Pilots who race small aircraft by live video need a fixed-wing racer that is faster than a multirotor and survives a rough field. We want an FPV flying wing racing drone with motor, speed control and steering fitted. The owner adds battery, radio receiver and video gear. One person carries it to the field, throws it by hand and lands it on its belly in grass. It must come apart for transport and go together at the field without glue. It flies in sun and dust, and near the ground. Servos, propeller and electronics must be replaceable.

It sells at a middle price, so cost matters, but not above flying quality. The maker is a model-aircraft firm with assembly benches, laser cutters, printers and small CNC machines. It buys from metal, plastics, foam, textile, composites and electronics suppliers.

The owner's equipment fixes these interfaces:
- battery 105 × 34 × 32 mm, 226 g, four lithium cells, 2200 mAh, XT60 plug
- camera 19 × 19 × 12 mm with a 14 mm lens
- video transmitter 26 × 20 × 7 mm, MMCX socket; 5.8 GHz whip antenna with SMA thread
- receiver 32 × 18 × 10 mm, three-pin plugs at 2.54 mm

| Target or limit | Value |
|---|---|
| Yearly volume | 5,000 |
| Span | at most 950 mm |
| Mass ready to fly | at most 750 g |
| Transport | each piece lies within 500 × 400 mm |
| Supply and full power | 14.8 V, 590 W |
| Level speed | at least 150 km/h |
| Turns | 20 g |
| Landing stop, nose first | 20 g on the battery |

---

Positions are in millimetres: X aft from the nose, Y out from the centre plane, Z up from the chord plane.

**1. What a 20 g turn asks**

I plan for 675 g ready to fly. At 20 g that is 0.675 × 9.81 × 20 = 132 N, or about 65 N a side, acting near Y 190. The same 20 g on the 226 g pack is 44 N, down on its floor in a turn and forward in a hard landing. I add a 40 N knock on a propeller blade and a 50 N pull on the battery's plug.

**2. Propeller behind, camera in front**

A propeller in the nose would stand in the picture and meet the ground first. I put it behind a central pod. The heavy battery lies forward and balances the motor.

The price is ground clearance. The blades reach 76 mm from the axis and the belly only about 30 mm, so a blade that stops upright will strike. Section 6 works out the motor mount for that knock.

**3. A wing that balances without a tail**

- The span is 833 mm. At 950 mm the lift would sit near Y 217 and raise the root's bending moment by about 15%.
- The leading edge is swept 32 degrees. The area is about 0.151 m², so a 20 g turn at 47 m/s needs a lift coefficient of about 0.65.
- The mean quarter-chord lies near X 189. Balancing at X 172 puts the weight 17 mm ahead of it, 8% of the 201 mm mean chord. Marks moulded under the wing show the place.
- The section is symmetric and 9.4% thick. Both elevons stand 4 degrees up at servo centre to trim it, which costs some drag.
- The trailing edge is 3 mm thick, because moulded foam goes no thinner. That costs drag too.
- The fins curve up out of the tips in one piece with the wing.

**4. Splitting the wing at the pod**

A one-piece wing can't lie in 500 mm. Each half slides on two carbon tubes that pass through the pod, at X 156 and X 212.

With the pod's load entering at frames at Y 14.6, the bending moment is 65 × (0.190 − 0.0146) = 11.4 N·m. The main tube, 7.9 mm outside and 6 mm inside, has a section modulus of 32 mm³. It would see 355 MPa if it worked alone; pultruded carbon takes roughly 800 MPa in compression. A 5.9 × 4 mm tube there would see about 720 MPa, which leaves pultruded carbon little margin, so that size serves only as the front tube.

Outboard of the main tube a 5 × 3 mm spar carries about 27 N, centred 88 mm further out, which is a 101 mm lever along the swept spar. That is 2.7 N·m, or about 255 MPa. Plywood ribs tie the spar to the sockets.

The tubes carry bending, but nothing in them stops a wing sliding off. A plywood tongue from each root passes over a bridge in the pod, and a thumb screw under the hatch holds it. The servo's plug mates as the wing slides home.

**5. Foam outside, a plywood cradle inside**

The skins are expanded polypropylene of 50 g/L, which springs back after a knock. Hot-wire-cut foam would need each bed for carbon, servo and hinge cut afterwards. At 5,000 a year, steam-moulding tools pay for themselves and form these beds in one shot.

Foam can't hold screws or take point loads. A plywood tray, two frames and a bulkhead tie battery, wing tubes and motor together. The cradle is wired in the open and then closed between two foam shells.

The 3 mm bulkhead stops the battery short of the camera. It bears on two foam plugs of the nose, whose inner edges are 51 mm apart. At 44 N the bending moment is 374 N·mm, and 374 / 48 mm³ = 8 MPa. Birch plywood takes at least 40 MPa if its face grain runs across the pod.

**6. Speed from pitch**

The 6 × 4.5 inch propeller sits directly on a 2000 rpm/V motor. Its unloaded pitch speed is 29,600 / 60 × 0.1143 = 56 m/s, or 203 km/h. A 3 inch pitch would end at 135 km/h, below the target even before slip.

At 40 A the motor gives 40 × 4.8 = 190 mN·m. It can hold 140 mN·m, about 29 A. I estimate 27 A at top speed, but more in a steep climb, so long full-throttle climbs would overheat it. The controller is rated 40 A, or 55 A for ten seconds. Its timed limit cuts back to 29 A before the winding overheats, which costs some climb; how long 40 A may last has to be tested, and sets the time.

The glass-filled nylon firewall has two cheeks screwed between the frames. The 40 N knock acts 44 mm behind the cheeks' root: 1.76 N·m on 239 mm³ is about 7 MPa, and this nylon takes about 100. The two plywood frames see more at their windows for the root sockets, 90 mm ahead of the propeller: 3.6 N·m on 145 mm³, or 25 MPa. They and the mount screws have to be tested. The propeller's nut is left-hand, so that slip tightens it.

**7. Elevons on small servos**

I estimate 75 N·mm at each hinge in a 20 g turn at top speed. A 9 g servo holds 60 N·mm. Its 10 mm arm against a 16.5 mm horn raises this to 99 N·mm, and the ratio is lowest at centre. In a 200 N·mm snatch its stall torque gives 280 N·mm. A carbon tube carries the horn's torque along the elevon.

**8. Current, signal and air**

- A board beside the battery passes the main current through a 60 A fuse and feeds filtered power to the video gear. The model shows only the bare board and its connectors; fuses, filter and the camera's 9 V converter have yet to be added. Screws on both sides of the battery's socket take the plug's pull.
- Three-pin and four-pin video connectors can't be swapped.
- Each servo lead lies in an open slit in the wing's top and lifts out for repair.
- A fold in the motor wires lets the motor be drawn 50 mm aft with its plugs in.
- Air enters a flush inlet in the hatch, passes battery and controller, and leaves by the tail slots and round the motor.

**Making**

- Steam-moulded foam: pod shells, nose, hatch, wings, elevons.
- Injection moulding: ABS skid; ASA lens hood, tail shells and servo covers, which stand in the sun; glass-filled nylon firewall, lock bridge and propeller; nylon horns and their plates.
- Laser-cut plywood: the cradle, ribs and tongues. Flat parts need no tool.
- Bent stainless wire: pushrods.
- Etched and reflowed FR4: the power board.
- Bought: motor, controller, servos, carbon, hinges, connectors, screws, magnets.

**Assembly and service**

1. Glue tube, hinges and inlay into each elevon, then fit its horn.
2. Glue spar, ribs, sockets, tongue and elevon into the wing shell and close it with the lower panel. Add servo, lead and cover.
3. Build and wire the cradle, and screw in the motor with its firewall. Receiver and transmitter sit on pads under the hatch, so the owner can also add them later.
4. Glue skid, tail fairing and cradle to the belly shell, then the deck shell on top. Screw on the cowl.
5. Fit nose and camera, then the antenna.
6. At the field, slide on the wings, turn two thumb screws, fit propeller and battery, and close the hatch.

Nose and hatch come off their magnets. Servos sit in hot-melt and lift out from above.

**Check against the brief**

The model that follows doesn't have the launch lock or the power board's fuses, filter and converter yet; it can't be released without them.

| Target | Verdict |
|---|---|
| 5,000 a year | moulded skins and untooled plywood suit 20 a day over 250 days; the benches' gluing time has to be worked out |
| Span 950 mm | met: 833 mm |
| Mass 750 g | met: about 675 g, if the foam keeps to 50 g/L |
| 500 × 400 mm | met: a wing with its tongue takes about 415 × 355 mm |
| 14.8 V, 590 W | controller met: 14.8 × 40 = 592 W at its rating. Not shown for the motor: it holds 14.8 × 29 = 429 W, and more only in short bursts, whose length has to be tested. The propeller draws 592 W only from a fresh pack |
| 150 km/h | to be tested; I estimate 170 km/h |
| 20 g turn | carbon met, at 355 of roughly 800 MPa; the wing's lift, plywood, foam and glue joints to be tested |
| 20 g landing stop | bulkhead met, at 8 of 40 MPa with the grain across; foam nose to be tested |
| Rough field, belly landing | firewall met, at 7 of about 100 MPa; frames, blades and skid to be tested in grass |
| Hand launch | missed: without a launch lock the propeller is live behind the thrower's hand. The climb away is to be tested too; about 15 N of thrust against 6.6 N of weight, once the wing is clear of the hand |
| Owner's equipment | met: the camera's seat is 19.2 mm wide, and the rest is drawn in place at the given sizes; cameras wider than 19 mm don't fit |
| No glue at the field | met: two tubes and two thumb screws |
| Replaceable parts | servos, propeller and video gear met; the controller, which must come out under the wing lock, to be tested |
| Middle price | not costed; parts, tools and labour must be priced before release |

Known weak spots: a full pack gives about 40 A standing, which leaves the controller no margin until its limit cuts back. The servos have no brake, so they hold only under power. The wing must fly in dust, which would wear the gears and potentiometer of an open servo, so case and output shaft are sealed, which costs more. The motor isn't sealed and needs a trial in dust. Sun embrittles plain polypropylene, so the foam needs a UV-stabilised grade, which isn't specified yet. Pulling the battery's plug is the only isolator. That leaves the propeller live behind the thrower's hand, so a launch lock in the throttle's signal wire must hold it at zero until the wing has flown clear, while the controller goes on feeding receiver and servos; the delay has to be tested, as the wing sinks meanwhile. What opens the lock has still to be worked out: it must tell a throw from a stumble, and close again after a landing but never in a glide.

design.py (build123d, millimetres) builds the pieces and their assembly, and ends with product, the parts list, where each made piece names the folder of its shop programs. Its other words: bodies: what moves as one, the first standing still; joins: how the copies of a body hold; joints: a tree, each at 0 in the pose drawn; loops: pins that close a linkage; cables: drawn only; order: each copy with the way it comes from, and how far; show: about six seconds of the product at work; stands: false if it is held, hung or bolted down; yearly: how many are made in a year; spec: the ratings, loads, sizes and flows of such a product; drives: what moves each axis; balances: it walks, flies, swims or balances. Part 1 of 3:

FILE: design.py
"""833: a flying wing of moulded EPP with one pusher propeller and two elevons."""

import math
from bisect import bisect
from functools import cache
from itertools import accumulate

from build123d import *


# Aircraft axes: X aft from the nose, Y toward the right tip, Z up in flight, Z = 0 on the chord plane.
RIGHT, LEFT = 1, -1
UPPER, LOWER = 1, -1
SIDES = (RIGHT, LEFT)
FOAM_DRAFT, PLASTIC_DRAFT, RIB_DRAFT = 1.5, 1, 0.6
GLUE = 0.1  # bond line
WALL = 1.2  # moulded plastic shells
PLY, THICK_PLY, CUT_PLAY = 2, 3, 0.3  # plywood, and the play of its slots

# Pod. Rows: X, half width, belly, crown, fullness of the section (2 is an ellipse)
NOSE_X, TAIL_X = 4.5, 298
POD = [
    (NOSE_X, 36, -10, 19, 3.5),
    (10, 47, -18.5, 27, 3.5),
    (26, 53.5, -25, 33, 3.5),
    (62, 56, -28.5, 37.5, 3.5),
    (108, 52, -29, 38, 3.4),
    (174, 39, -26.5, 34, 3),
    (243, 22, -23, 27.5, 2.4),
    (268, 19.3, -20.5, 24.5, 2.3),
    (TAIL_X, 17.7, -18, 21, 2.2),
]
NOSE_SEAM_X, NOSE_SEAM_BOW, NOSE_SEAM_HALF = 26.5, 6, 27
TAIL_SEAM_X, TAIL_SEAM_BOW, TAIL_SEAM_HALF = 240.5, 5.5, 22
BAY = [(12, 43, -21, 26, 4.5), (55, 50, -23, 28, 4.5), (105, 47.5, -23, 28, 4.5), (150, 39, -22, 27, 4), (200, 26.5, -20, 25, 3), (243, 16.5, -17, 21, 2.5), (268, 13.8, -15, 19, 2.4)]
FLOOR_Z, CEILING_Z = -18, 16
SPIGOT_END_X, VENT_NOTCH_L, VENT_NOTCH_W, PRONG_Z = 254, 10, 27, -12  # the foam runs on inside the tail shells
NOSE_PLUG_Y, NOSE_PLUG_W, BULKHEAD_X = 34, 17, 33  # two solid plugs locate the nose and bear on the bulkhead

# Hatch
HATCH = [(34, 44), (113, 43), (200.5, 25)]  # X, half width
HATCH_OPENING = [(36.5, 40.5), (112, 39.5), (191.5, 23.5)]
HATCH_HOLLOW = [(41, 38), (112, 37.5), (159.5, 27)]
HATCH_Z, HATCH_SKIN, HATCH_GAP = 22, 6, 0.2
HATCH_TONGUE_L, HATCH_TONGUE_W, HATCH_TONGUE_T = 6, 28, 4
MAGNET_D, MAGNET_T, MAGNET_X, MAGNET_Y = 5, 2, 196, (-11, 11)  # about 5 N a pair
GRIP_X, GRIP_Y, GRIP_L, GRIP_W, GRIP_Z = 177, 15, 24, 20, 25.5  # finger and thumb pinch the rib between two pockets
INLET_X, INLET_L, INLET_START_W, INLET_W, INLET_RAMP, INLET_LIP, INLET_BED_Z = 62, 48, 8, 24, 11, 4, 24  # NACA inlet

# Belly skid
SKID_X, SKID_L, SKID_W, SKID_R = 27.5, 94, 36.5, 4
SKID_T, SKID_SUNK = 1.6, 1.2
SKID_RIB_W, SKID_RIB_H, SKID_RIB_Y, SKID_RIB_L, BEAD_FLANK = 2, 1, 13, 80, 30
SKID_GROOVES = [(44.5, 17), (75, 14), (106.5, 11)]  # middle X, length
SKID_GROOVE_Y, SKID_GROOVE_W, SKID_GROOVE_DEPTH = 6.5, 1.8, 0.8

# Camera and its hood
CAMERA_Z, CAMERA_X, CAMERA_W, CAMERA_L, LENS_D = 5, 14, 19, 12, 14  # the seat takes a 19 mm micro camera and no larger one
HOOD_D, HOOD_STEM_D, HOOD_L = 34, 17, 13

# Tail
TAIL_SLOTS = [(0, 45), (5.7, 25), (-5.7, 25)]  # Y, length
TAIL_SLOT_X, TAIL_SLOT_W, TAIL_SLOT_FLANK = 269, 2.4, 40
LOUVRE_GAP, LOUVRE_T = 1.2, 1  # a strip lies behind each slot, and the air leaves past its sides
MOUTH_R, OUTLET_H = 15.3, 18  # cooling air leaves round the motor
TAIL_SCREW_X, TAIL_SCREW_Y, TAIL_SCREW_SEAT, TAIL_SCREW_HOLE_D, PILOT_D = 267, 7.1, 16.9, 2.5, 1.8  # for tapping screws of 2.2
COWL_GAP, COWL_LUG_W, COWL_LUG_Z = 0.2, 4.4, 15.3  # the cowl stands clear of the fairing, on two lugs of the firewall
FAIRING_RIB_X, FAIRING_RIB_L, DRIVER_NOTCH_W = 266, 22, 4  # a rib is glued under each frame; notches let a driver reach the mount screws
FIREWALL_X, FIREWALL_T, FIREWALL_D = 278, 3, 29
CHEEK_L, CHEEK_H, CHEEK_T, CHEEK_RIB_W, MOUNT_SCREW_X = 22, 15, 3, 4.8, (260, 272)  # the firewall's cheeks are screwed between the frames

# Motor, size 2216, along its own Z from the mounting face
MOTOR_X = FIREWALL_X + FIREWALL_T
MOTOR_HOLES = [(16, 45), (19, 135)]  # M3 pairs of the 16 x 19 pattern: distance, angle
MOTOR_SCREW_L = 8
CAN_D, CAN_START, CAN_END, CAP_END, BOSS_D, BOSS_END = 27.6, 6.5, 32, 34.5, 12, 37.5
CAN_GROOVE, CAN_GROOVE_W, CAN_GROOVE_DEPTH = 21.5, 1.4, 0.5
BASE_T, TUBE_D, TUBE_END = 5.5, 12.5, 26
STACK_D, STACK_START, STACK_H, SLOTS, POLES = 22, 9, 16, 12, 14
SHAFT_D, SHAFT_END = 5, 51.5
BEARING_D, BEARING_W, BEARING_START = 10, 4, 1.6  # MR105ZZ
CLIP_T = 0.7
PHASE_Z, PHASE_PITCH = 11, 2.7

# Propeller, 6 x 4.5 inch. Rows: radius, chord, leading edge across and aft, thickness, camber. The blades rake forward, so that their pull offsets the bending by thrust.
PROP_D, PROP_PITCH, PROP_ANGLE = 152.4, 114.3, 45
PROP_HUB_D, PROP_HUB_T, PROP_NUT_H = 12, 7, 5
BLADE = [(3, 9.5, -4.1, 2.2, 5.5, 0), (6, 10.2, -4.2, 2.1, 5, 0), (10, 10.5, -4.3, 1.8, 3.8, 0.2), (23, 16, -5.8, 0.7, 2.4, 0.5), (38, 15.5, -6.3, 0.4, 1.7, 0.5),
         (57, 12.5, -5.5, 0.6, 1.3, 0.4), (70, 9, -4, 1, 1, 0.3), (PROP_D / 2, 6, -2.4, 1.3, 0.9, 0.2)]
BLADE_EDGE, BLADE_FULL_PITCH_R = 0.6, 46

# Wing, symmetric section
LEAD_X, LEAD_SWEEP = 29.5, 32  # the leading edge, produced to the centre plane
KINK_Y, TRAIL_SWEEP = 63, 19.5  # the trailing edge is straight inboard of the kink
WING_THICKNESS = 0.094  # share of the chord
EDGE = 3  # the trailing edge is as thin as moulded foam can be
ROOT_Y, ROOT_GAP, ROOT_NICK = 10, 0.2, 2.5
TAIL_RELIEF = 0.6  # the gap opens aft, so that the wing never bears on the tail shells
BEND_Y, BEND_R, FIN_CANT = 386.5, 14, 71
# Fin. Rows: length along the bend and up the fin, leading edge X, trailing edge X, thickness
FIN = [(12, 281, 416, 12), (19, 290, 417.5, 10.5), (38, 314, 419, 8.2), (57, 337, 420, 6.5)]
FIN_CAP = 2
PANEL_INSET, PANEL_TIP_Y, PANEL_CORNER_R = 11, 393.5, 20
BALANCE_X, BALANCE_Y, MARK_L, MARK_W, MARK_LINE, MARK_DEPTH = 172, 72, 11, 16, 0.6, 1.2

# Carbon and the wing lock
JOINERS = [(156, 6, 200), (212, 8, 400)]  # X, diameter, length
TUBE_WALL, SOCKET_WALL, JOINER_PLAY, END_PLAY = 1, 0.5, 0.1, 0.5
SPAR_D, SPAR_BORE, SPAR_SHARE, SPAR_Y = 5, 3, 0.25, (62, 380)  # on the line of lift
RIB_INSET, RIB_WEB = 6, 2  # a plywood rib ties the spar to the outer end of each socket
LOCK_X, LOCK_Y, TONGUE_W, TONGUE_Y = 172, 9.5, 18, (2.5, 80)
BRIDGE_HALF, BRIDGE_T, BRIDGE_BOSS_D, BRIDGE_BOSS_H, TONGUE_HOLE_D, TONGUE_PLAY = 19, 2, 8, 5, 4.2, 0.5
KNOB_D, KNOB_H, KNOB_TOP, KNOB_STEM_D = 11, 9, 19, 7  # the thumb screws stand up into the hatch's opening
INSERT_D, INSERT_L = 4, 4  # M3 heat-set insert

# Elevons. Hinge axes: U aft and square to the hinge, V outboard along it, W up; U = V = 0 at the horn
ELEVON_X, ELEVON_Y, HINGE_SWEEP = 280, (127.5, 386), 21.4
ELEVON_GAP, ELEVON_OVERHANG = 2, 5
ELEVON_T, ELEVON_WEDGE, ELEVON_TAPER = (11, 9), 2.5, 8.5  # thickness at both ends of the hinge; slope ahead of the inlay's seam and behind it
HINGE_GAP, HINGE_BEVEL = 0.8, 12
INLAY_U, INLAY_INSET = 21, 3
ELEVON_TUBE_U, ELEVON_TUBE_D, ELEVON_TUBE_BORE, ELEVON_TUBE_V = 16.5, 3, 2, (-100, 150)  # carries the horn's torque along the elevon
ELEVON_THROWS = (-31, 21)  # up and down from level: what the servo gives; the foam meets at 32
REFLEX = 4  # with the servos centred both elevons stand so many degrees up, which trims the symmetric wing at 14 m/s
HINGE_V = (-98, 21, 140)
LEAF_L, LEAF_W, LEAF_T, KNUCKLE_D, KNUCKLE_W, KNUCKLE_GAP, PIN_D = 14, 12, 1, 3.5, 5, 0.25, 1.5
HORN_X, HORN_Y, PLATE_L, PLATE_W, PLATE_T = 333.5, 233, 15.5, 11, 1
HORN_H, HORN_T, HORN_TIP_R, HORN_HOLE_D, HORN_BLADE_U = 16.5, 2, 2.6, 2.05, (3, 8.5)
HORN_FOOT_U, HORN_FOOT_W, HORN_FOOT_T, SADDLE_L = (2.5, 19), 12, 2, 5  # its saddle sits on the carbon tube
PLATE_BOSS_D, PLATE_BOSS_TOP, PLATE_PILOT_L = 4.4, 8.2, 7  # a screw draws the horn down on the plate's boss

# Servo, 9 g size, along its own Y from the top of its gear boss; pushrod and cover
SERVO_U, SERVO_V, SERVO_W = -62, -8.5, 1.6
SERVO_L, SERVO_T, SERVO_H, SERVO_BOSS_H = 23, 12, 24, 4
LUG_SPAN, LUG_T, LUG_Y, SPLINE_D, SPLINE_H = 32, 2, -9, 4.8, 3.5
ARM_R, ARM_T, ARM_Y, ARM_HUB_D, ARM_HOLE_D, SERVO_TRAVEL = 10, 1.6, 4.6, 7, 1.85, 45
ROD_D, ROD_BEND_R, ROD_TAIL, ROD_THREAD_D, ROD_PITCH, ROD_THREAD_L = 1.8, 2.7, 3, 2, 0.4, 11
CLEVIS_L, CLEVIS_W, CLEVIS_H, CLEVIS_SLOT_W, CLEVIS_SLOT_L, CLEVIS_BARREL_D, CLEVIS_GRIP = 16, 5.6, 5, 2.4, 6, 4.6, 6.5
CLEVIS_PIN_D, CLIP_GROOVE_D, CLIP_GROOVE_W, PIN_END_PLAY = 2, 1.5, 0.45, 0.25  # DIN 6799 groove
COVER_U, COVER_V, COVER_T, BLISTER_R, BLISTER_NOSE = (-89, -46), (-36, 8), 1.5, 9, 21
LEAD_X_AT_ROOT, SLIT_W, SLIT_Z, WELL_END_Y = 228, 2, 3, 46  # the servo lead is pressed into a slit in the wing's top, and its plug lies in a well at the root
PLUG_L, PLUG_W, PLUG_T, PIN_PITCH, PIN_W, PIN_L, SOCKET_L, ROOT_PLUG_Y = 14, 7.8, 2.6, 2.54, 0.64, 6, 6, 17  # three-pin servo plug
SHROUD_L, SHROUD_WALL, SHROUD_PLAY, PLUG_KEY = 6.5, 1.2, 0.1, 0.9  # the root socket takes the plug one way up only, as the wing slides home
CONTACT_GRIP, CORE_D = 0.03, 1.1  # the plug's sprung contacts, and one core of a flat lead

# Plywood cradle
TRAY = [(29, 35), (37, 40), (129, 39), (150, 27), (190, 18), (200, 8), (232, 8)]  # X, half width
TRAY_WINDOWS = [(59, 0, 32, 26), (123, 0, 36, 26), (170, 0, 40, 16)]  # middle X and Y, length, width
FRAME_Y, FRAME_X, FRAME_TABS, TAB_L, EAR_WEB = 14.6, 149, (165, 182), 8, 4
FRAME_NOTCH_X, FRAME_TAPER_X, FRAME_END_H = 157, (205, 232), 16  # the leads slip into an open notch; the frames run on to the firewall
BULKHEAD_W, BULKHEAD_TAB_Y, BULKHEAD_NOTCH_Y, BULKHEAD_NOTCH_W, BULKHEAD_NOTCH_Z = 88, 12, 22, 6, 6

# Electrics
BATTERY_L, BATTERY_W, BATTERY_H = 105, 34, 32  # it lies against the bulkhead
STRAP_X, STRAP_W, STRAP_T, STRAP_LAP, STRAP_SLOT_W = 90, 20, 1.2, 20, 3
ESC_X, ESC_L, ESC_W, ESC_H = 203, 50, 25, 10.5  # its motor sockets lie under the cowl
BULLET_D, BULLET_L, BULLET_PITCH = 3.5, 11, 6
BOARD_X, BOARD_Y, BOARD_L, BOARD_W, BOARD_T, BOARD_R = 82.5, 30, 92, 20, 1.6, 2
BOARD_HOLES, SOCKET_SCREWS_APART, BOARD_HOLE_D, SPACER_H = (85, 11), 15, 2.2, 2  # a screw stands on each side of the battery's socket
XT60_L, XT60_W, XT60_H, XT60_PITCH, XT60_PIN_D, XT60_DEPTH, XT60_CAP_H = 15.6, 8.1, 15.5, 7.2, 4.4, 7, 11  # AMASS XT60
BATTERY_SOCKET_X, ESC_SOCKET_X, CAMERA_SOCKET_X, VIDEO_SOCKET_X = 6, 35, -36.5, -29.5  # on the board
JST_ENDS, JST_PITCH, JST_W, JST_H, CAMERA_PINS, VIDEO_PINS = 5, 1.25, 4.3, 7, 3, 4  # JST GH, mated; neither plug fits the other's header
RECEIVER_X, RECEIVER_Y, RECEIVER_L, RECEIVER_W, RECEIVER_H = 92, -30, 32, 18, 10
VTX_X, VTX_Y, VTX_L, VTX_W, VTX_H = 42, -29.5, 26, 20, 7
MMCX_D, MMCX_DEPTH, MMCX_L = 2.4, 3, 7  # MMCX
ANTENNA_X, ANTENNA_D, ANTENNA_TOP_Z = 209, 8, 120
ANTENNA_FOOT_Z, ANTENNA_PLATE_L, ANTENNA_PLATE_W, ANTENNA_HOLE_D = 19, 18, 36, 10.5
SMA_D, SMA_PITCH, SMA_L, SMA_AF, SMA_DROP, SMA_FLAT = 6.35, 0.706, 11, 8, 5.5, 2.7  # SMA, 1/4-36 with one flat

TRAY_Z = FLOOR_Z + PLY
BOARD_Z = TRAY_Z + SPACER_H
BATTERY_X = BULKHEAD_X + THICK_PLY
ANTENNA_PLATE_Z = CEILING_Z - THICK_PLY
FRAME_INNER_Y, FRAME_OUTER_Y = FRAME_Y - PLY / 2, FRAME_Y + PLY / 2
COVER_W = SERVO_W + SERVO_T / 2
ARM_V = SERVO_V + ARM_Y
# The arm is upright when the servo is centred. The elevons are drawn level, so it leans aft.
ARM_LEAN = math.degrees(math.asin(HORN_H / ARM_R * math.sin(math.radians(REFLEX))))
ARM_TIP_U, ARM_TIP_W = SERVO_U + ARM_R * math.sin(math.radians(ARM_LEAN)), SERVO_W + ARM_R * math.cos(math.radians(ARM_LEAN))
LINK_L = math.hypot(ARM_TIP_U, HORN_H - ARM_TIP_W)
LINK_RISE = math.degrees(math.atan2(HORN_H - ARM_TIP_W, -ARM_TIP_U))
ROD_L = LINK_L - CLEVIS_L + CLEVIS_GRIP


# Faired shapes


def tan(degrees):
    return math.tan(math.radians(degrees))


def polar(radius, degrees):
    return radius * math.cos(math.radians(degrees)), radius * math.sin(math.radians(degrees))


def fair(rows, at):
    """The row at any first value, on smooth curves that pass through the rows and never overshoot them."""
    rates = [[(v - u) / (b[0] - a[0]) for u, v in zip(a, b)] for a, b in zip(rows, rows[1:])]
    slopes = [rates[0], *([2 * p * q / (p + q) if p * q > 0 else 0 for p, q in zip(a, b)] for a, b in zip(rates, rates[1:])), rates[-1]]
    k = min(max(bisect([row[0] for row in rows], at) - 1, 0), len(rows) - 2)
    step = rows[k + 1][0] - rows[k][0]
    t = (at - rows[k][0]) / step
    return [(1 + 2 * t) * (1 - t) ** 2 * a + t * (1 - t) ** 2 * step * p + t * t * (3 - 2 * t) * b + t * t * (t - 1) * step * q
            for a, b, p, q in zip(rows[k], rows[k + 1], slopes[k], slopes[k + 1])][1:]


def spaced(start, end, count):
    return [start + (end - start) * k / (count - 1) for k in range(count)]


def pod_row(x):
    """Half width, belly, crown and fullness at X. Faired over the root of the distance, which rounds the nose."""
    return fair([(math.sqrt(row[0] - NOSE_X), *row[1:]) for row in POD], math.sqrt(x - NOSE_X))


def arch(x, half, foot, top, fullness):
    """Half of a section across X, from side to side at the height foot. Its flanks lean in by the foam's draft."""
    lean, turns = tan(FOAM_DRAFT) * abs(top - foot), spaced(0, math.pi, 401)
    rises = [0, *(math.sin(t) ** (2 / fullness) for t in turns[1:-1]), 0]
    fine = [Vector(x, (half - lean * r) * math.copysign(abs(math.cos(t)) ** (2 / fullness), math.cos(t)), foot + (top - foot) * r) for t, r in zip(turns, rises)]
    run = [0, *accumulate((b - a).length for a, b in zip(fine, fine[1:]))]
    spots = [(bisect(run, s) - 1, s) for s in spaced(0, run[-1], 17)[1:-1]]
    points = [fine[0], *(fine[i] + (fine[i + 1] - fine[i]) * ((s - run[i]) / (run[i + 1] - run[i])) for i, s in spots), fine[-1]]
    ways = [Vector(0, -lean, way * (top - foot)).normalized() * (run[-1] / 16) for way in (1, -1)]
    return Edge.make_spline(points, ways, parameters=list(range(17)), scale=False)


def half_body(row_at, stations, side, wall=0.0):
    """The upper or lower half of a body, lofted through its rows. It runs on past the chord plane, where it is split."""
    foot, sections = -side * (2 if wall else 1), []
    for x in stations:
        half, belly, crown, fullness = row_at(x)
        half, top = half - wall + tan(FOAM_DRAFT) * abs(foot), (crown if side == UPPER else belly) - side * wall
        sections.append(Wire([arch(x, half, foot, top, fullness), Edge.make_line((x, -half, foot), (x, half, foot))]))
    return Solid.make_loft(sections)


@cache
def pod_skin(side):
    return half_body(pod_row, spaced(16, TAIL_X, 30), side)


@cache
def nose_skin():
    sections = []
    for root in spaced(0, 5, 11):
        x = NOSE_X + root**2
        half, belly, crown, fullness = pod_row(x)
        sections.append(Wire([arch(x, half, 0, top, fullness) for top in (crown, belly)]))
    return Solid.make_loft(sections)


def lead_x(y):
    return LEAD_X + y * tan(LEAD_SWEEP)


def trail_x(y):
    return TAIL_X + (y - KINK_Y) * tan(TRAIL_SWEEP)


def half_thickness(share, thickness, edge=EDGE):
    """The NACA four-digit section at a share of its chord, opened to a blunt trailing edge."""
    return 5 * thickness * (0.2969 * share**0.5 - 0.126 * share - 0.3516 * share**2 + 0.2843 * share**3 - 0.1036 * share**4) + share * edge / 2


def wing_half(x, y):
    chord = trail_x(y) - lead_x(y)
    return half_thickness((x - lead_x(y)) / chord, WING_THICKNESS * chord)


def aerofoil(plane, lead, trail, thickness, squeeze=1.0):
    points = [plane.from_local_coords((lead + (trail - lead) * t * t, math.copysign(squeeze * half_thickness(t * t, thickness), t))) for t in spaced(1, -1, 21)]
    return Wire([Edge.make_spline(points, parameters=list(range(21))), Edge.make_line(points[-1], points[0])])


def wing_section(y):
    lead, trail = lead_x(y), max(trail_x(y), TAIL_X)
    return aerofoil(Plane.XZ.offset(-y), lead, trail, WING_THICKNESS * (trail_x(max(y, KINK_Y)) - lead_x(max(y, KINK_Y))))


def fin_section(run, squeeze=1.0, shorter=0.0):
    """The section at a length along the tip's bend and on up the fin."""
    flat = [(s, lead_x(BEND_Y + s), trail_x(BEND_Y + s), WING_THICKNESS * (trail_x(BEND_Y + s) - lead_x(BEND_Y + s))) for s in (-5, 0)]
    lead, trail, thickness = fair(flat + FIN, run)
    angle = min(math.degrees(run / BEND_R), FIN_CANT)
    (cos, sin), straight = polar(1, angle), run - BEND_R * math.radians(angle)
    origin = (0, BEND_Y + BEND_R * sin + straight * cos, BEND_R * (1 - cos) + straight * sin)
    return aerofoil(Plane(origin, x_dir=(1, 0, 0), z_dir=(0, -cos, -sin)), lead + shorter, trail, thickness, squeeze)


@cache
def wing_skin():
    """The right wing with its fin, from inside the pod to the tip."""
    top = FIN[-1][0]
    with BuildPart() as wing:
        add(Solid.make_loft([wing_section(y) for y in (ROOT_Y, KINK_Y, BEND_Y)], ruled=True))
        add(Solid.make_loft([fin_section(run) for run in spaced(0, top, 15)]))
        add(Solid.make_loft([fin_section(top), fin_section(top + 0.7 * FIN_CAP, 0.8, 3), fin_section(top + FIN_CAP, 0.4, 8)]))
    return wing.part


# Features that several pieces share


def both_sides(points):
    """A closed outline from its right half."""
    return [*((x, -y) for x, y in points), *points[::-1]]


def drafted(outline, start, end, draft=FOAM_DRAFT):
    """An outline in plan, raised or sunk from the height start to end. It narrows on the way."""
    face = outline.face().translate((0, 0, start))
    with BuildPart() as prism:
        extrude(face if face.normal_at().Z * (end - start) > 0 else -face, amount=abs(end - start), taper=draft)
    return prism.part


def pocket(x, y, length, width, mouth, floor, radius=0.0, draft=FOAM_DRAFT):
    """A drafted pocket or post between two heights, length by width at its floor."""
    grow = abs(floor - mouth) * tan(draft)
    with BuildPart() as prism:
        with BuildSketch(Plane((x, y, mouth), x_dir=(1, 0, 0), z_dir=(0, 0, floor - mouth))):
            if radius:
                RectangleRounded(length + 2 * grow, width + 2 * grow, radius + grow)
            else:
                Rectangle(length + 2 * grow, width + 2 * grow)
        extrude(amount=abs(floor - mouth), taper=draft)
    return prism.part


def bore(x, y, diameter, mouth, floor, draft=FOAM_DRAFT):
    """A drafted round hole or boss between two heights, with its diameter at the floor."""
    depth = abs(floor - mouth)
    return Solid.make_cone(diameter / 2 + depth * tan(draft), diameter / 2, depth, Plane((x, y, mouth), z_dir=(0, 0, floor - mouth)))


def rod(start, end, diameter):
    return Solid.make_cylinder(diameter / 2, (Vector(end) - Vector(start)).length, Plane(start, z_dir=Vector(end) - Vector(start)))


def plan(points, radius, grow=0.0):
    """A rounded outline that is symmetric about the centre plane."""
    with BuildSketch() as outline:
        Polygon(*both_sides(points), align=None)
        fillet(outline.vertices(), radius)
        if grow:
            offset(amount=grow)
    return outline.sketch


def left_hand(part):
    return mirror(part, Plane.XZ)


# Pod


def nose_seam():
    """The plan of the foam shells: from the bowed seam of the nose to that of the tail."""
    turn = (NOSE_SEAM_X - NOSE_SEAM_BOW / 3, NOSE_SEAM_HALF * 2 / 3)
    with BuildSketch() as outline:
        with BuildLine():
            for side in SIDES:
                TangentArc((NOSE_SEAM_X, side * NOSE_SEAM_HALF), (turn[0], side * turn[1]), tangent=(0, -side))
                Polyline((NOSE_SEAM_X, side * NOSE_SEAM_HALF), (NOSE_SEAM_X, side * 70), (TAIL_SEAM_X - 20, side * 70), (TAIL_SEAM_X - 20, side * 40), tail_seam_end(side))
            ThreePointArc(turn, (NOSE_SEAM_X - NOSE_SEAM_BOW, 0), (turn[0], -turn[1]))
            ThreePointArc(tail_seam_end(RIGHT), (TAIL_SEAM_X, 0), tail_seam_end(LEFT))
        make_face()
    return outline.sketch


def tail_seam_end(side):
    """Where the arc of the tail seam ends, clear of the pod."""
    radius, y = (TAIL_SEAM_HALF**2 + TAIL_SEAM_BOW**2) / (2 * TAIL_SEAM_BOW), TAIL_SEAM_HALF + 6
    return TAIL_SEAM_X + radius - math.sqrt(radius**2 - y**2), side * y


@cache
def between_seams(side):
    return drafted(nose_seam(), 0, side * 45)


def tail_inside(side, wall):
    return half_body(pod_row, spaced(TAIL_SEAM_X - 5, TAIL_X, 8), side, wall)


def bay(side):
    return half_body(lambda x: fair(BAY, x), spaced(BAY[0][0], BAY[-1][0], 20), side)


def shell_blank(side):
    """A foam shell's outside, with the spigot for the tail."""
    spigot = tail_inside(side, WALL + GLUE) & pocket(SPIGOT_END_X - 30, 0, 58, 60, 0, side * 35)
    if side == LOWER:
        spigot -= pocket(SPIGOT_END_X, 0, 2 * VENT_NOTCH_L - 1, 60, -30, PRONG_Z)
    return (pod_skin(side) & between_seams(side)) + spigot


def joiner_ways():
    return [rod((x, -65, 0), (x, 65, 0), diameter + GLUE) for x, diameter, _ in JOINERS]


def belly_band(inner, outer):
    """What lies between two depths under the belly's centre line, along the skid."""
    stations = spaced(SKID_X - 4, SKID_X + SKID_L + 4, 9)
    with BuildPart() as band:
        with BuildSketch(Plane.XZ):
            with BuildLine():
                lines = [Spline([(x, pod_row(x)[1] - depth) for x in stations]) for depth in (inner, outer)]
                for end in (0, 1):
                    Line(lines[0] @ end, lines[1] @ end)
            make_face()
        extrude(amount=SKID_W, both=True)
    return band.part


@cache
def belly_outside():
    with BuildPart() as belly:
        add(shell_blank(LOWER))
        recess = pocket(SKID_X + SKID_L / 2, 0, SKID_L + 2 * GLUE, SKID_W + 2 * GLUE, -35, -20, SKID_R) & belly_band(-SKID_SUNK, 4)
        add(recess, mode=Mode.SUBTRACT)
    return belly.part


def board_holes():
    corners = [(along * BOARD_HOLES[0] / 2, across * BOARD_HOLES[1] / 2) for along in (1, -1) for across in (1, -1)]
    return [*corners, *((BATTERY_SOCKET_X + along * SOCKET_SCREWS_APART / 2, 0) for along in (1, -1))]


def board_screws():
    return [(BOARD_X + x, BOARD_Y + y) for x, y in board_holes()]


def tail_beds(side):
    """A shell's room for the frames, and for the root sockets that pass through them."""
    shroud = SHROUD_WALL + SHROUD_PLAY + GLUE
    return [pocket(SPIGOT_END_X, 0, 2 * (SPIGOT_END_X - FRAME_TAPER_X[1]) + 10, 2 * (FRAME_OUTER_Y + GLUE), -side, side * (FRAME_END_H / 2 + GLUE)),
            pocket(LEAD_X_AT_ROOT, 0, PLUG_W + 2 * shroud, 70, -side, PLUG_T + shroud if side == UPPER else -shroud)]


@cache
def belly_rooms():
    with BuildPart() as above_floor:
        with BuildSketch(Plane.XZ):
            Polygon((0, FLOOR_Z), (ESC_X - 2, FLOOR_Z), (ESC_X - 1, TRAY_Z - GLUE), (TAIL_X, TRAY_Z - GLUE), (TAIL_X, 5), (0, 5), align=None)
        extrude(amount=60, both=True)
    return [
        bay(LOWER) & above_floor.part,
        pocket(ESC_X + ESC_L / 2, 0, ESC_L + 1, ESC_W + 0.4, 1, TRAY_Z - GLUE, 1),
        pocket(TRAY[-1][0] - 20, 0, 40 + 2 * CUT_PLAY, 2 * (TRAY[-1][1] + CUT_PLAY), TRAY_Z + 1, FLOOR_Z, 3),
        pocket(SPIGOT_END_X, 0, 2 * VENT_NOTCH_L, VENT_NOTCH_W, 2, -26, 3),
        pocket(STRAP_X, 0, STRAP_W + 3, BATTERY_W + 10, FLOOR_Z + 1, FLOOR_Z - STRAP_SLOT_W, 2),
        *tail_beds(LOWER),
        *(bore(x, y, 5.5, FLOOR_Z + 1, FLOOR_Z - 3) for x, y in board_screws()),
        *joiner_ways(),
    ]


def make_belly_shell():
    with BuildPart() as belly:
        add(belly_outside())
        for room in belly_rooms():
            add(room, mode=Mode.SUBTRACT)
    return belly.part


@cache
def deck_outside():
    top = 45
    with BuildPart() as deck:
        add(shell_blank(UPPER))
        add(drafted(plan(HATCH, 10, HATCH_GAP + (top - HATCH_Z) * tan(FOAM_DRAFT)), top, HATCH_Z), mode=Mode.SUBTRACT)
        add([bore(MAGNET_X, y, MAGNET_D + GLUE, HATCH_Z + 1, HATCH_Z - MAGNET_T) for y in MAGNET_Y], mode=Mode.SUBTRACT)
        add(bore(ANTENNA_X, 0, ANTENNA_HOLE_D, top, CEILING_Z - 1), mode=Mode.SUBTRACT)
    return deck.part


@cache
def deck_rooms():
    return [
        bay(UPPER).split(Plane.XY.offset(CEILING_Z), Keep.BOTTOM),
        drafted(plan(HATCH_OPENING, 6, (HATCH_Z - 9) * tan(FOAM_DRAFT)), 10, HATCH_Z + 1),
        pocket(HATCH[0][0], 0, 2 * HATCH_TONGUE_L + 2, HATCH_TONGUE_W + 1, 10, HATCH_Z + HATCH_TONGUE_T + HATCH_GAP, 2),
        pocket(LOCK_X, 0, TONGUE_W + 2 * TONGUE_PLAY, 100, -1, PLY + TONGUE_PLAY),
        *tail_beds(UPPER),
        *joiner_ways(),
    ]


def make_deck_shell():
    with BuildPart() as deck:
        add(deck_outside())
        for room in deck_rooms():
            add(room, mode=Mode.SUBTRACT)
    return deck.part


@cache
def hatch_outside():
    front, lip = HATCH[0][0], INLET_X + INLET_L
    crown = pod_row(INLET_X)[2]
    with BuildSketch() as inlet:
        with BuildLine():
            for side in SIDES:
                throat = TangentArc((INLET_X, side * INLET_START_W / 2), (INLET_X + INLET_L * 0.65, side * INLET_W * 0.38), tangent=(1, 0))
                TangentArc(throat @ 1, (lip, side * INLET_W / 2), tangent=throat % 1)
            Line((INLET_X, -INLET_START_W / 2), (INLET_X, INLET_START_W / 2))
            Line((lip, -INLET_W / 2), (lip, INLET_W / 2))
        make_face()
    ramp = Plane((INLET_X, 0, crown), z_dir=(tan(INLET_RAMP), 0, 1))
    with BuildPart() as hatch:
        add(pod_skin(UPPER))
        add(drafted(plan(HATCH, 10), HATCH_Z, 45), mode=Mode.INTERSECT)
        add(pocket(front, 0, 2 * HATCH_TONGUE_L, HATCH_TONGUE_W, HATCH_Z, HATCH_Z + HATCH_TONGUE_T, 2))
        add(drafted(inlet.sketch, crown + 3, HATCH_Z).split(ramp), mode=Mode.SUBTRACT)
        add([pocket(GRIP_X, side * GRIP_Y, GRIP_L, GRIP_W, 45, GRIP_Z, 4) for side in SIDES], mode=Mode.SUBTRACT)
    return hatch.part


@cache
def hatch_rooms():
    lip = INLET_X + INLET_L
    with BuildPart() as hollow:
        add(half_body(pod_row, spaced(HATCH[0][0], HATCH[-1][0], 14), UPPER, HATCH_SKIN))
        add(drafted(plan(HATCH_HOLLOW, 8), HATCH_Z - 1, 40), mode=Mode.INTERSECT)
        add(pocket(INLET_X + INLET_L / 2, 0, INLET_L + 2, INLET_W + 8, 45, INLET_BED_Z, 4), mode=Mode.SUBTRACT)
    return [
        hollow.part,
        pocket(lip + 5, 0, 20, INLET_W + 1, HATCH_Z - 1, pod_row(lip)[2] - INLET_LIP, 2),
        *(bore(MAGNET_X, y, MAGNET_D + GLUE, HATCH_Z - 1, HATCH_Z + MAGNET_T) for y in MAGNET_Y),
    ]


def make_hatch():
    with BuildPart() as hatch:
        add(hatch_outside())
        for room in hatch_rooms():
            add(room, mode=Mode.SUBTRACT)
    return hatch.part


AFT = Plane.YZ.location  # places what is drawn along Z so that it runs aft


def behind_nose():
    return between_seams(UPPER) + between_seams(LOWER)


PLUG_Z = (CEILING_Z + TRAY_Z) / 2


def nose_plugs():
    """They locate the nose in the bay, and pass the battery's blow from the bulkhead into the nose's foam."""
    return [AFT * pocket(side * NOSE_PLUG_Y, PLUG_Z, NOSE_PLUG_W, CEILING_Z - TRAY_Z - 0.8, CAMERA_X, BULKHEAD_X, 5) for side in SIDES]


def nose_magnet_seats():
    return [AFT * bore(side * NOSE_PLUG_Y, PLUG_Z, MAGNET_D + GLUE, BULKHEAD_X + 1, BULKHEAD_X - MAGNET_T) for side in SIDES]


def camera_seat():
    return AFT * pocket(0, CAMERA_Z, CAMERA_W + 2 * GLUE, CAMERA_W + 2 * GLUE, BULKHEAD_X, CAMERA_X, 1)


def lens_hole():
    return AFT * bore(0, CAMERA_Z, HOOD_STEM_D, 0, CAMERA_X + 1)


def make_nose():
    with BuildPart() as nose:
        add(nose_skin())
        add(behind_nose(), mode=Mode.SUBTRACT)
        add(nose_plugs())
        add([camera_seat(), lens_hole(), *nose_magnet_seats()], mode=Mode.SUBTRACT)
    return nose.part


def make_lens_hood():
    rim, stem, taper = HOOD_D / 2, HOOD_STEM_D / 2, (HOOD_L - NOSE_X) * tan(PLASTIC_DRAFT)
    inside = LENS_D / 2 + GLUE
    with BuildPart() as hood:
        with BuildSketch(Plane.XZ):
            with BuildLine():
                Polyline((rim - 2, 0), (rim, 0), (rim, 0.8))
                RadiusArc((rim, 0.8), (stem + taper, NOSE_X), -25)
                Polyline((stem + taper, NOSE_X), (stem, HOOD_L), (inside, HOOD_L), (inside + taper, NOSE_X - 1))
                RadiusArc((inside + taper, NOSE_X - 1), (rim - 2, 0), 24)
            make_face()
        revolve(axis=Axis.Z)
    return hood.part


def skid_bead(x, y, length, width, height):
    """A rib along the skid or, with a negative height, a groove. Its flanks slope."""
    root = math.copysign(0.2, -height)
    corners = [(side * (width / 2 - abs(height) * tan(BEAD_FLANK) * level / height), level) for side, level in ((-1, root), (1, root), (1, height), (-1, height))]
    stations = [(along, pod_row(along)[1] + SKID_SUNK - SKID_T) for along in spaced(x - length / 2, x + length / 2, 9)]
    return Solid.make_loft([Wire.make_polygon([(along, y + across, face - level) for across, level in corners]) for along, face in stations])


def make_skid():
    middle = SKID_X + SKID_L / 2
    with BuildPart() as skid:
        with BuildSketch(Plane.XY.offset(-35)):
            with Locations((middle, 0)):
                RectangleRounded(SKID_L, SKID_W, SKID_R)
        extrude(amount=15)
        add(belly_band(-SKID_SUNK, SKID_T - SKID_SUNK), mode=Mode.INTERSECT)
        add(skid_bead(middle, 0, SKID_L - 2, SKID_RIB_W, SKID_RIB_H))
        for side in SIDES:
            add(skid_bead(middle, side * SKID_RIB_Y, SKID_RIB_L, SKID_RIB_W, SKID_RIB_H))
            add([skid_bead(x, side * SKID_GROOVE_Y, length, SKID_GROOVE_W, -SKID_GROOVE_DEPTH) for x, length in SKID_GROOVES], mode=Mode.SUBTRACT)
    return skid.part


# Tail


def tail_blank(side):
    with BuildSketch() as outline:
        with BuildLine():
            seam = ThreePointArc(tail_seam_end(RIGHT), (TAIL_SEAM_X, 0), tail_seam_end(LEFT))
            Polyline(seam @ 1, (TAIL_X - GLUE, (seam @ 1).Y), (TAIL_X - GLUE, (seam @ 0).Y), seam @ 0)
        make_face()
    return pod_skin(side) & drafted(outline.sketch, 0, side * 35, PLASTIC_DRAFT)


def tail_room(side, posts):
    """A tail shell's inside, less its posts and ribs."""
    with BuildPart() as room:
        add(tail_inside(side, WALL))
        add(pocket(TAIL_X - WALL - 35.5, 0, 70, 60, -side, side * 28, draft=PLASTIC_DRAFT), mode=Mode.INTERSECT)
        add(posts, mode=Mode.SUBTRACT)
        with BuildSketch(Plane.YZ.offset(TAIL_X - 3)):
            Ellipse(MOUTH_R, OUTLET_H if side == UPPER else MOUTH_R)
            with Locations((0, -side * 21)):
                Rectangle(40, 40, mode=Mode.SUBTRACT)
        extrude(amount=6)
    return room.part


def belly_face(x, y):
    """The plane that touches the belly there, with Z into the pod."""
    def point(along, across):
        half, belly, _, fullness = pod_row(along)
        return Vector(along, across, belly * (1 - (abs(across) / half) ** fullness) ** (1 / fullness))

    aft, out = point(x + 10, y) - point(x - 10, y), point(x, y + 1) - point(x, y - 1)
    return Plane(point(x, y), x_dir=aft, z_dir=aft.cross(out))


@cache
def fairing_outside():
    behind = tail_inside(LOWER, WALL + LOUVRE_GAP)
    with BuildPart() as fairing:
        add(tail_blank(LOWER))
        for y, length in TAIL_SLOTS:
            add(pocket(TAIL_SLOT_X, y, length, TAIL_SLOT_W, -25, -14, TAIL_SLOT_W / 2 - 0.1, PLASTIC_DRAFT) - behind, mode=Mode.SUBTRACT)
            add(belly_face(TAIL_SLOT_X, y).location * pocket(0, 0, length - 0.4, TAIL_SLOT_W - 0.4, -1, 1, TAIL_SLOT_W / 2 - 0.3, TAIL_SLOT_FLANK), mode=Mode.SUBTRACT)
    return fairing.part


@cache
def fairing_rooms():
    behind = tail_inside(LOWER, WALL + LOUVRE_GAP + LOUVRE_T)
    louvres = [pocket(TAIL_SLOT_X, y, length + 2 * LOUVRE_T, TAIL_SLOT_W - 0.5, -25, -14, 0.5, PLASTIC_DRAFT) - behind for y, length in TAIL_SLOTS]
    ribs = [pocket(FAIRING_RIB_X, side * (FRAME_INNER_Y + 0.5), FAIRING_RIB_L, 1, -25, -FRAME_END_H / 2 - GLUE, draft=RIB_DRAFT) for side in SIDES]
    notches = [pocket(x, 0, DRIVER_NOTCH_W, 50, 1, -DRIVER_NOTCH_W / 2, draft=3) for x in MOUNT_SCREW_X]
    return [tail_room(LOWER, louvres + ribs), *notches]


def make_tail_fairing():
    with BuildPart() as fairing:
        add(fairing_outside())
        for room in fairing_rooms():
            add(room, mode=Mode.SUBTRACT)
    return fairing.part


def screw_well(side, radius, floor):
    return pocket(TAIL_SCREW_X, side * (TAIL_SCREW_Y + 10), 2 * radius, 20 + 2 * radius, 35, floor, radius - 0.1, PLASTIC_DRAFT)


@cache
def cowl_outside():
    with BuildPart() as cowl:
        add(tail_blank(UPPER))
        split(bisect_by=Plane.XY.offset(COWL_GAP))
        add([screw_well(side, 2.6, TAIL_SCREW_SEAT) for side in SIDES], mode=Mode.SUBTRACT)
    return cowl.part


@cache
def cowl_rooms():
    holes = [rod((TAIL_SCREW_X, side * TAIL_SCREW_Y, COWL_LUG_Z - 1), (TAIL_SCREW_X, side * TAIL_SCREW_Y, TAIL_SCREW_SEAT + 0.5), TAIL_SCREW_HOLE_D) for side in SIDES]
    return [tail_room(UPPER, [screw_well(side, 2.6 + WALL, COWL_LUG_Z) for side in SIDES]), *holes]


def make_tail_cowl():
    with BuildPart() as cowl:
        add(cowl_outside())
        for room in cowl_rooms():
            add(room, mode=Mode.SUBTRACT)
    return cowl.part


def motor_holes():
    return [polar(way * distance / 2, angle) for distance, angle in MOTOR_HOLES for way in (1, -1)]


def firewall_blank():
    """As moulded: the plate on which the frames end, the ribbed cheeks that lie between them, and the cowl's two lugs."""
    lug_l = FIREWALL_X - TAIL_SCREW_X + 3
    cheek_slim, lug_slim = (2 * length * tan(RIB_DRAFT) for length in (CHEEK_L, lug_l))
    with BuildPart() as firewall:
        with BuildSketch():
            Circle(FIREWALL_D / 2)
            RectangleRounded(2 * FRAME_OUTER_Y, FRAME_END_H, 1)
            RectangleRounded(2 * TAIL_SCREW_Y + COWL_LUG_W + 2, COWL_LUG_Z + 0.6, 0.8, align=(Align.CENTER, Align.MIN))
            Circle(3.5, mode=Mode.SUBTRACT)
            with Locations(motor_holes()):
                Circle(1.7, mode=Mode.SUBTRACT)
            with Locations((0, PHASE_Z + 3)):
                RectangleRounded(8.4, 10, 1.5, mode=Mode.SUBTRACT)
        extrude(amount=FIREWALL_T)
        for side in SIDES:
            add(pocket(side * (FRAME_INNER_Y - CHEEK_T / 2), 0, CHEEK_T - cheek_slim, CHEEK_H, 0, -CHEEK_L, draft=RIB_DRAFT))
            add(pocket(side * (FRAME_INNER_Y - CHEEK_RIB_W / 2), 0, CHEEK_RIB_W - cheek_slim, CHEEK_RIB_W - cheek_slim, 0, -CHEEK_L, draft=RIB_DRAFT))
            add(pocket(side * TAIL_SCREW_Y, COWL_LUG_Z - (COWL_LUG_W + lug_slim) / 2, COWL_LUG_W, COWL_LUG_W, 0, -lug_l, draft=RIB_DRAFT))
    return firewall.part


def firewall_pilots():
    """Where each pilot hole starts, and the way it runs."""
    return [*(((side * FRAME_INNER_Y, 0, x - FIREWALL_X), (-side, 0, 0)) for side in SIDES for x in MOUNT_SCREW_X),
            *(((side * TAIL_SCREW_Y, COWL_LUG_Z, TAIL_SCREW_X - FIREWALL_X), (0, -1, 0)) for side in SIDES)]


def make_firewall():
    with BuildPart() as firewall:
        add(firewall_blank())
        with Locations([Plane(start, z_dir=-Vector(heading)) for start, heading in firewall_pilots()]):
            Hole(PILOT_D / 2, CHEEK_RIB_W + 0.5)
    return firewall.part


def blade_row(radius):
    """The leading edge, the width across, the rise aft over that width, and the thickness and camber along the shaft."""
    chord, across, aft, thickness, camber = fair(BLADE, radius)
    angle = math.atan(PROP_PITCH / (2 * math.pi * max(radius, BLADE_FULL_PITCH_R)))
    return across, aft, chord * math.cos(angle), chord * math.sin(angle), thickness / math.cos(angle), camber


def blade_section(radius):
    """Its mean line is a parabola that bows forward."""
    across, aft, width, rise, thickness, camber = blade_row(radius)
    points = [(radius, across + width * t * t, aft + (rise - 4 * camber * (1 - t * t)) * t * t + math.copysign(half_thickness(t * t, thickness, BLADE_EDGE), t)) for t in spaced(1, -1, 17)]
    return Wire([Edge.make_spline(points, parameters=list(range(17))), Edge.make_line(points[-1], points[0])])


@cache
def propeller_blank():
    """Hub and blades, before the bore. The sections lie closer at the root, which flares into the hub."""
    root = BLADE[0][0]
    blade = Solid.make_loft([blade_section(root + (PROP_D / 2 - root) * share**1.4) for share in spaced(0, 1, 20)])
    with BuildPart() as propeller:
        with BuildSketch(Plane.XY.offset(PROP_HUB_T / 2)):
            Circle(PROP_HUB_D / 2)
        extrude(amount=PROP_HUB_T / 2, both=True, taper=PLASTIC_DRAFT)
        with PolarLocations(0, 2):
            add(blade)
    return propeller.part


def make_propeller():
    with BuildPart() as propeller:
        add(propeller_blank())
        Hole(SHAFT_D / 2)
    return propeller.part


# Wing


def hinge_x(y):
    return ELEVON_X + (y - ELEVON_Y[0]) * tan(HINGE_SWEEP)


HORN_U = (HORN_X - hinge_x(HORN_Y)) * math.cos(math.radians(HINGE_SWEEP))


def hinge_axes(side=RIGHT):
    back_x, back_y = polar(HORN_U, -HINGE_SWEEP)
    return Pos(HORN_X - back_x, side * (HORN_Y - back_y)) * Rot(0, 0, -side * HINGE_SWEEP)


def behind_hinge(apex, bevel):
    """All that lies aft of a V along the hinge line."""
    with BuildPart() as behind:
        with BuildSketch(Plane.XZ):
            Polygon((apex, 0), (apex + 15 * tan(bevel), -15), (90, -15), (90, 15), (apex + 15 * tan(bevel), 15), align=None)
        extrude(amount=220, both=True)
    return hinge_axes() * behind.part


def between_ends(inner, outer, draft):
    """All that lies between two ribs, which are drafted from the chord plane."""
    lean = 15 * tan(draft)
    with BuildPart() as between:
        with BuildSketch(Plane.YZ):
            Polygon((inner, 0), (inner + lean, -15), (outer - lean, -15), (outer, 0), (outer - lean, 15), (inner + lean, 15), align=None)
        extrude(amount=450)
    return between.part


@cache
def elevon_bay():
    return behind_hinge(-HINGE_GAP / 2, -HINGE_BEVEL) & between_ends(ELEVON_Y[0] - ELEVON_GAP, ELEVON_Y[1] + ELEVON_GAP, -FOAM_DRAFT)


def pod_side(side):
    """The pod's room in the wing root. Its wall leans in with the pod's, and the leading edge is nicked."""
    nick = lead_x(POD[3][1]) + 2 * ROOT_NICK
    flank = [(x, pod_row(x)[0] + ROOT_GAP + TAIL_RELIEF * ((x - nick) / (TAIL_X - nick)) ** 2) for x in spaced(nick, TAIL_X, 20)]
    lean = Vector(0, -tan(FOAM_DRAFT), side)
    with BuildSketch() as outline:
        with BuildLine():
            Spline(flank)
            Polyline(flank[-1], (TAIL_X + 5, flank[-1][1]), (TAIL_X + 5, -5), (20, -5), (20, flank[0][1] + ROOT_NICK), (nick - 2 * ROOT_NICK, flank[0][1] + ROOT_NICK), flank[0])
        make_face()
    return Solid.extrude(outline.face().translate(-15 * lean), 30 * lean)


def panel_plan(grow=0.0):
    bay_end = ELEVON_Y[1] + ELEVON_GAP
    corner = (lead_x(PANEL_TIP_Y) + PANEL_INSET, PANEL_TIP_Y)
    with BuildSketch() as outline:
        Polygon((LEAD_X + PANEL_INSET, 0), (hinge_x(0), 0), (hinge_x(bay_end), bay_end), (hinge_x(bay_end), PANEL_TIP_Y), corner, align=None)
        fillet(outline.vertices().sort_by_distance(corner)[0], PANEL_CORNER_R)
        if grow:
            offset(amount=grow, kind=Kind.INTERSECTION)
    return outline.sketch


def spar_x(y):
    return lead_x(y) + SPAR_SHARE * (trail_x(y) - lead_x(y))


def spar_ends():
    return [Vector(spar_x(y), y, 0) for y in SPAR_Y]

def socket_span(joiner):
    """A joiner's socket runs from just inside the root to past the joiner's end."""
    x, diameter, length = joiner
    return math.ceil(pod_row(x - diameter / 2 - SOCKET_WALL)[0] + 0.5), length / 2 + END_PLAY


def rib_y(joiner):
    return joiner[2] / 2 - RIB_INSET


def rib_size(joiner):
    """The rib at that joiner: its middle X, its length and its height."""
    x, diameter, _ = joiner
    half = diameter / 2 + SOCKET_WALL + RIB_WEB
    front, back = spar_x(rib_y(joiner)) - SPAR_D - RIB_WEB, x + half + 1
    return (front + back) / 2, back - front, 2 * half


def rib_beds(side):
    sizes = [(rib_y(joiner), *rib_size(joiner)) for joiner in JOINERS]
    return [pocket(x, y, length + 2 * GLUE, PLY + 2 * GLUE, -side, side * (height / 2 + GLUE)) for y, x, length, height in sizes]


def hinge_beds(side, leaf_way):
    """The halves of the leaf pockets, and the room for the knuckles."""
    leaves = [pocket(leaf_way * LEAF_L / 2, v, LEAF_L + 2 * GLUE, LEAF_W + 2 * GLUE, -side, side * LEAF_T / 2) for v in HINGE_V]
    knuckles = [rod((0, v - LEAF_W / 2 - 0.5, 0), (0, v + LEAF_W / 2 + 0.5, 0), KNUCKLE_D + 0.8) for v in HINGE_V]
    return [hinge_axes() * bed for bed in leaves + knuckles]


@cache
def carbon_beds():
    start, end = spar_ends()
    more = (end - start).normalized() * END_PLAY
    sockets = [rod((joiner[0], ROOT_Y, 0), (joiner[0], socket_span(joiner)[1], 0), joiner[1] + 2 * SOCKET_WALL + GLUE) for joiner in JOINERS]
    return [rod(start - more, end + more, SPAR_D + GLUE), *sockets]


SERVO_MID_U = SERVO_U + SERVO_T / 2 - SERVO_L / 2


def servo_pocket(mouth, floor):
    """For the case, its lugs, and the swing of the arm."""
    return [hinge_axes() * part for part in (
        pocket(SERVO_MID_U, SERVO_V - SERVO_H / 2, SERVO_L + 2 * GLUE, SERVO_H + 2 * GLUE, mouth, floor),
        pocket(SERVO_MID_U, SERVO_V + LUG_Y, LUG_SPAN + 1, LUG_T + 0.6, mouth, floor),
        pocket(SERVO_U - 2, ARM_V, 2 * ARM_R + 8, 11, mouth, floor, 1),
    )]


def lead_corner():
    """Where the servo lead, which leaves the case along the hinge, turns toward the root."""
    start = (hinge_axes() * Pos(SERVO_MID_U, SERVO_V - SERVO_H)).position
    return start, Vector(LEAD_X_AT_ROOT, start.Y - (start.X - LEAD_X_AT_ROOT) / tan(HINGE_SWEEP))


def lead_slit():
    """Open to the top from the servo to the root, so that the lead is laid in and lifted out."""
    start, corner = lead_corner()
    run = (start - corner).length
    return [hinge_axes() * pocket(SERVO_MID_U, SERVO_V - SERVO_H - run / 2, SLIT_W, run + 1, 12, SLIT_Z),
            pocket(LEAD_X_AT_ROOT, (corner.Y + WELL_END_Y) / 2, SLIT_W, corner.Y - WELL_END_Y + 1, 12, SLIT_Z),
            pocket(LEAD_X_AT_ROOT, WELL_END_Y / 2, PLUG_W + 2 * GLUE, WELL_END_Y, 12, -0.5, 1)]


@cache
def wing_outside():
    cover = (sum(COVER_U) / 2, sum(COVER_V) / 2, COVER_U[1] - COVER_U[0] + 4 * GLUE, COVER_V[1] - COVER_V[0] + 4 * GLUE)
    with BuildPart() as wing:
        add(wing_skin())
        add(elevon_bay(), mode=Mode.SUBTRACT)
        add(hinge_axes() * pocket(*cover, 12, COVER_W, 3), mode=Mode.SUBTRACT)
        add(servo_pocket(12, -0.5), mode=Mode.SUBTRACT)
        for slit in lead_slit():
            add(slit, mode=Mode.SUBTRACT)
    return wing.part


@cache
def wing_rooms():
    depth = 13
    return [
        drafted(panel_plan(GLUE + depth * tan(FOAM_DRAFT)), -depth, 0),
        pod_side(UPPER),
        *carbon_beds(),
        pocket(LOCK_X, TONGUE_Y[1] / 2, TONGUE_W + 2 * GLUE, TONGUE_Y[1] + 2 * GLUE, -1, PLY + GLUE),
        *hinge_beds(UPPER, -1),
        *rib_beds(UPPER),
    ]


@cache
def make_right_wing_shell():
    with BuildPart() as wing:
        add(wing_outside())
        for room in wing_rooms():
            add(room, mode=Mode.SUBTRACT)
    return wing.part


def make_left_wing_shell():
    return left_hand(make_right_wing_shell())


@cache
def panel_outside():
    floor = MARK_DEPTH - wing_half(BALANCE_X, BALANCE_Y)
    with BuildPart() as mark:
        add(pocket(BALANCE_X, BALANCE_Y, MARK_L, MARK_W, floor - 2, floor, 2.5, BEAD_FLANK))
        with BuildSketch(Plane((BALANCE_X, BALANCE_Y, floor), x_dir=(1, 0, 0), z_dir=(0, 0, -1))):
            RectangleRounded(MARK_L - 2 * MARK_LINE, MARK_W - 2 * MARK_LINE, 2.5 - MARK_LINE)
        extrude(amount=2, taper=BEAD_FLANK, mode=Mode.SUBTRACT)
    with BuildPart() as panel:
        add(wing_skin())
        add(drafted(panel_plan(), 0, -13), mode=Mode.INTERSECT)
        add(elevon_bay(), mode=Mode.SUBTRACT)
        add(mark.part, mode=Mode.SUBTRACT)
    return panel.part


@cache
def panel_rooms():
    return [pod_side(LOWER), *carbon_beds(), *servo_pocket(1, SERVO_W - SERVO_T / 2), *hinge_beds(LOWER, -1), *rib_beds(LOWER)]


@cache
def make_right_wing_panel():
    with BuildPart() as panel:
        add(panel_outside())
        for room in panel_rooms():
            add(room, mode=Mode.SUBTRACT)
    return panel.part


def make_left_wing_panel():
    return left_hand(make_right_wing_panel())


# Elevon


def elevon_half(x, y):
    """Half the thickness of the elevon's forward part."""
    share = (y - ELEVON_Y[0]) / (ELEVON_Y[1] - ELEVON_Y[0])
    return (ELEVON_T[0] + share * (ELEVON_T[1] - ELEVON_T[0])) / 2 - (x - hinge_x(y)) * tan(ELEVON_WEDGE)


def elevon_face(face, side=RIGHT):
    """The upper or lower face of that part at the horn, with X aft and Z up."""
    origin, aft, out = (Vector(x, side * y, face * elevon_half(x, y)) for x, y in ((HORN_X, HORN_Y), (HORN_X + 1, HORN_Y), (HORN_X, HORN_Y + 1)))
    return Plane(origin, x_dir=aft - origin, z_dir=(aft - origin).cross(out - origin) * side)


@cache
def elevon_skin():
    edge, chord = trail_x(0) + ELEVON_OVERHANG, 60
    thick = EDGE / 2 + chord * tan(ELEVON_TAPER)
    with BuildPart() as elevon:
        with BuildSketch(Plane.XZ):
            Polygon((edge - chord, -thick), (edge, -EDGE / 2), (edge, EDGE / 2), (edge - chord, thick), align=None)
        extrude(amount=450, dir=(tan(TRAIL_SWEEP), 1, 0))
        add(behind_hinge(HINGE_GAP / 2, HINGE_BEVEL), mode=Mode.INTERSECT)
        add(between_ends(*ELEVON_Y, FOAM_DRAFT), mode=Mode.INTERSECT)
        split(bisect_by=elevon_face(UPPER), keep=Keep.BOTTOM)
        split(bisect_by=elevon_face(LOWER), keep=Keep.TOP)
    return elevon.part


def inlay_plan(grow=0.0):
    inner, outer, behind = ELEVON_Y[0] + INLAY_INSET, ELEVON_Y[1] + 4, INLAY_U / math.cos(math.radians(HINGE_SWEEP))
    with BuildSketch() as outline:
        Polygon((hinge_x(inner) - 4, inner), (hinge_x(inner) + behind, inner), (hinge_x(outer) + behind, outer), (hinge_x(outer) - 4, outer), align=None)
        if grow:
            offset(amount=grow, kind=Kind.INTERSECTION)
    return outline.sketch


def horn_axes():
    """In hinge axes: the underside of the elevon at the horn, with Z along the horn's screw."""
    slope = tan(ELEVON_WEDGE) / math.cos(math.radians(HINGE_SWEEP))
    return Plane((HORN_U, 0, -elevon_half(HORN_X, HORN_Y)), x_dir=(1, 0, slope), z_dir=(-slope, 0, 1)).location


def elevon_tube_bed():
    start, end = ELEVON_TUBE_V
    return hinge_axes() * rod((ELEVON_TUBE_U, start - END_PLAY, 0), (ELEVON_TUBE_U, end + END_PLAY, 0), ELEVON_TUBE_D + GLUE)


@cache
def elevon_outside():
    """With the recess for the horn's foot, and the window for its saddle and the plate's boss."""
    front, back, width = HORN_U - PLATE_BOSS_D / 2 - 1, HORN_FOOT_U[1] + 2 * GLUE, HORN_FOOT_W + 2 * GLUE
    with BuildPart() as elevon:
        add(elevon_skin())
        add(hinge_axes() * horn_axes() * pocket(-HORN_U / 2, 0, 1.5 * HORN_U, width, 13, PLATE_BOSS_TOP, draft=4), mode=Mode.SUBTRACT)
        add(hinge_axes() * pocket((front + back) / 2, 0, back - front, width, 8, -0.5), mode=Mode.SUBTRACT)
    return elevon.part


@cache
def elevon_rooms():
    depth = 8
    return [drafted(inlay_plan(GLUE + depth * tan(FOAM_DRAFT)), -depth, 0), elevon_tube_bed(), *hinge_beds(UPPER, 1)]


@cache
def make_right_elevon():
    with BuildPart() as elevon:
        add(elevon_outside())
        for room in elevon_rooms():
            add(room, mode=Mode.SUBTRACT)
    return elevon.part


def make_left_elevon():
    return left_hand(make_right_elevon())


@cache
def inlay_outside():
    with BuildPart() as inlay:
        add(elevon_skin())
        add(drafted(inlay_plan(), 0, -8), mode=Mode.INTERSECT)
        add(elevon_face(LOWER).location * pocket(0, 0, PLATE_L + GLUE, PLATE_W + GLUE, -1, PLATE_T, 1, 4), mode=Mode.SUBTRACT)
    return inlay.part


@cache
def inlay_rooms():
    return [bore(HORN_X, HORN_Y, PLATE_BOSS_D + 0.5, 1, -4.5), elevon_tube_bed(), *hinge_beds(LOWER, 1)]


@cache
def make_right_elevon_inlay():
    with BuildPart() as inlay:
        add(inlay_outside())
        for room in inlay_rooms():
            add(room, mode=Mode.SUBTRACT)
    return inlay.part


def make_left_elevon_inlay():
    return left_hand(make_right_elevon_inlay())


# Hinges and linkage


def hinge_leaf(way, knuckles, hole):
    """A perforated leaf along way * X, with knuckles (middle Y, width) on the pin."""
    with BuildPart() as leaf:
        with BuildSketch(Plane.XY.offset(-LEAF_T / 2)):
            clear = KNUCKLE_D / 2 + 0.3
            with Locations((way * (LEAF_L + clear) / 2, 0)):
                RectangleRounded(LEAF_L - clear, LEAF_W, 0.8)
            with Locations((way * LEAF_L * 0.6, 0)):
                with GridLocations(LEAF_L / 3, LEAF_W / 2, 2, 2):
                    Circle(1.1, mode=Mode.SUBTRACT)
            for y, width in knuckles:
                with Locations((way * clear, y)):
                    Rectangle(2 * clear, width)
        extrude(amount=LEAF_T)
        for y, width in knuckles:
            with BuildSketch(Plane.XZ.offset(-y)):
                Circle(KNUCKLE_D / 2)
            extrude(amount=width / 2, both=True)
        with BuildSketch(Plane.XZ):
            Circle(hole / 2)
        extrude(amount=LEAF_W, both=True, mode=Mode.SUBTRACT)
    return leaf.part


EYE_HOLE_D = PIN_D + 0.05  # a stock hinge: the pin is fast in the fork and runs in the eye


def make_hinge_fork():
    width = (LEAF_W - KNUCKLE_W) / 2 - KNUCKLE_GAP
    return hinge_leaf(-1, [(side * (LEAF_W - width) / 2, width) for side in SIDES], PIN_D)
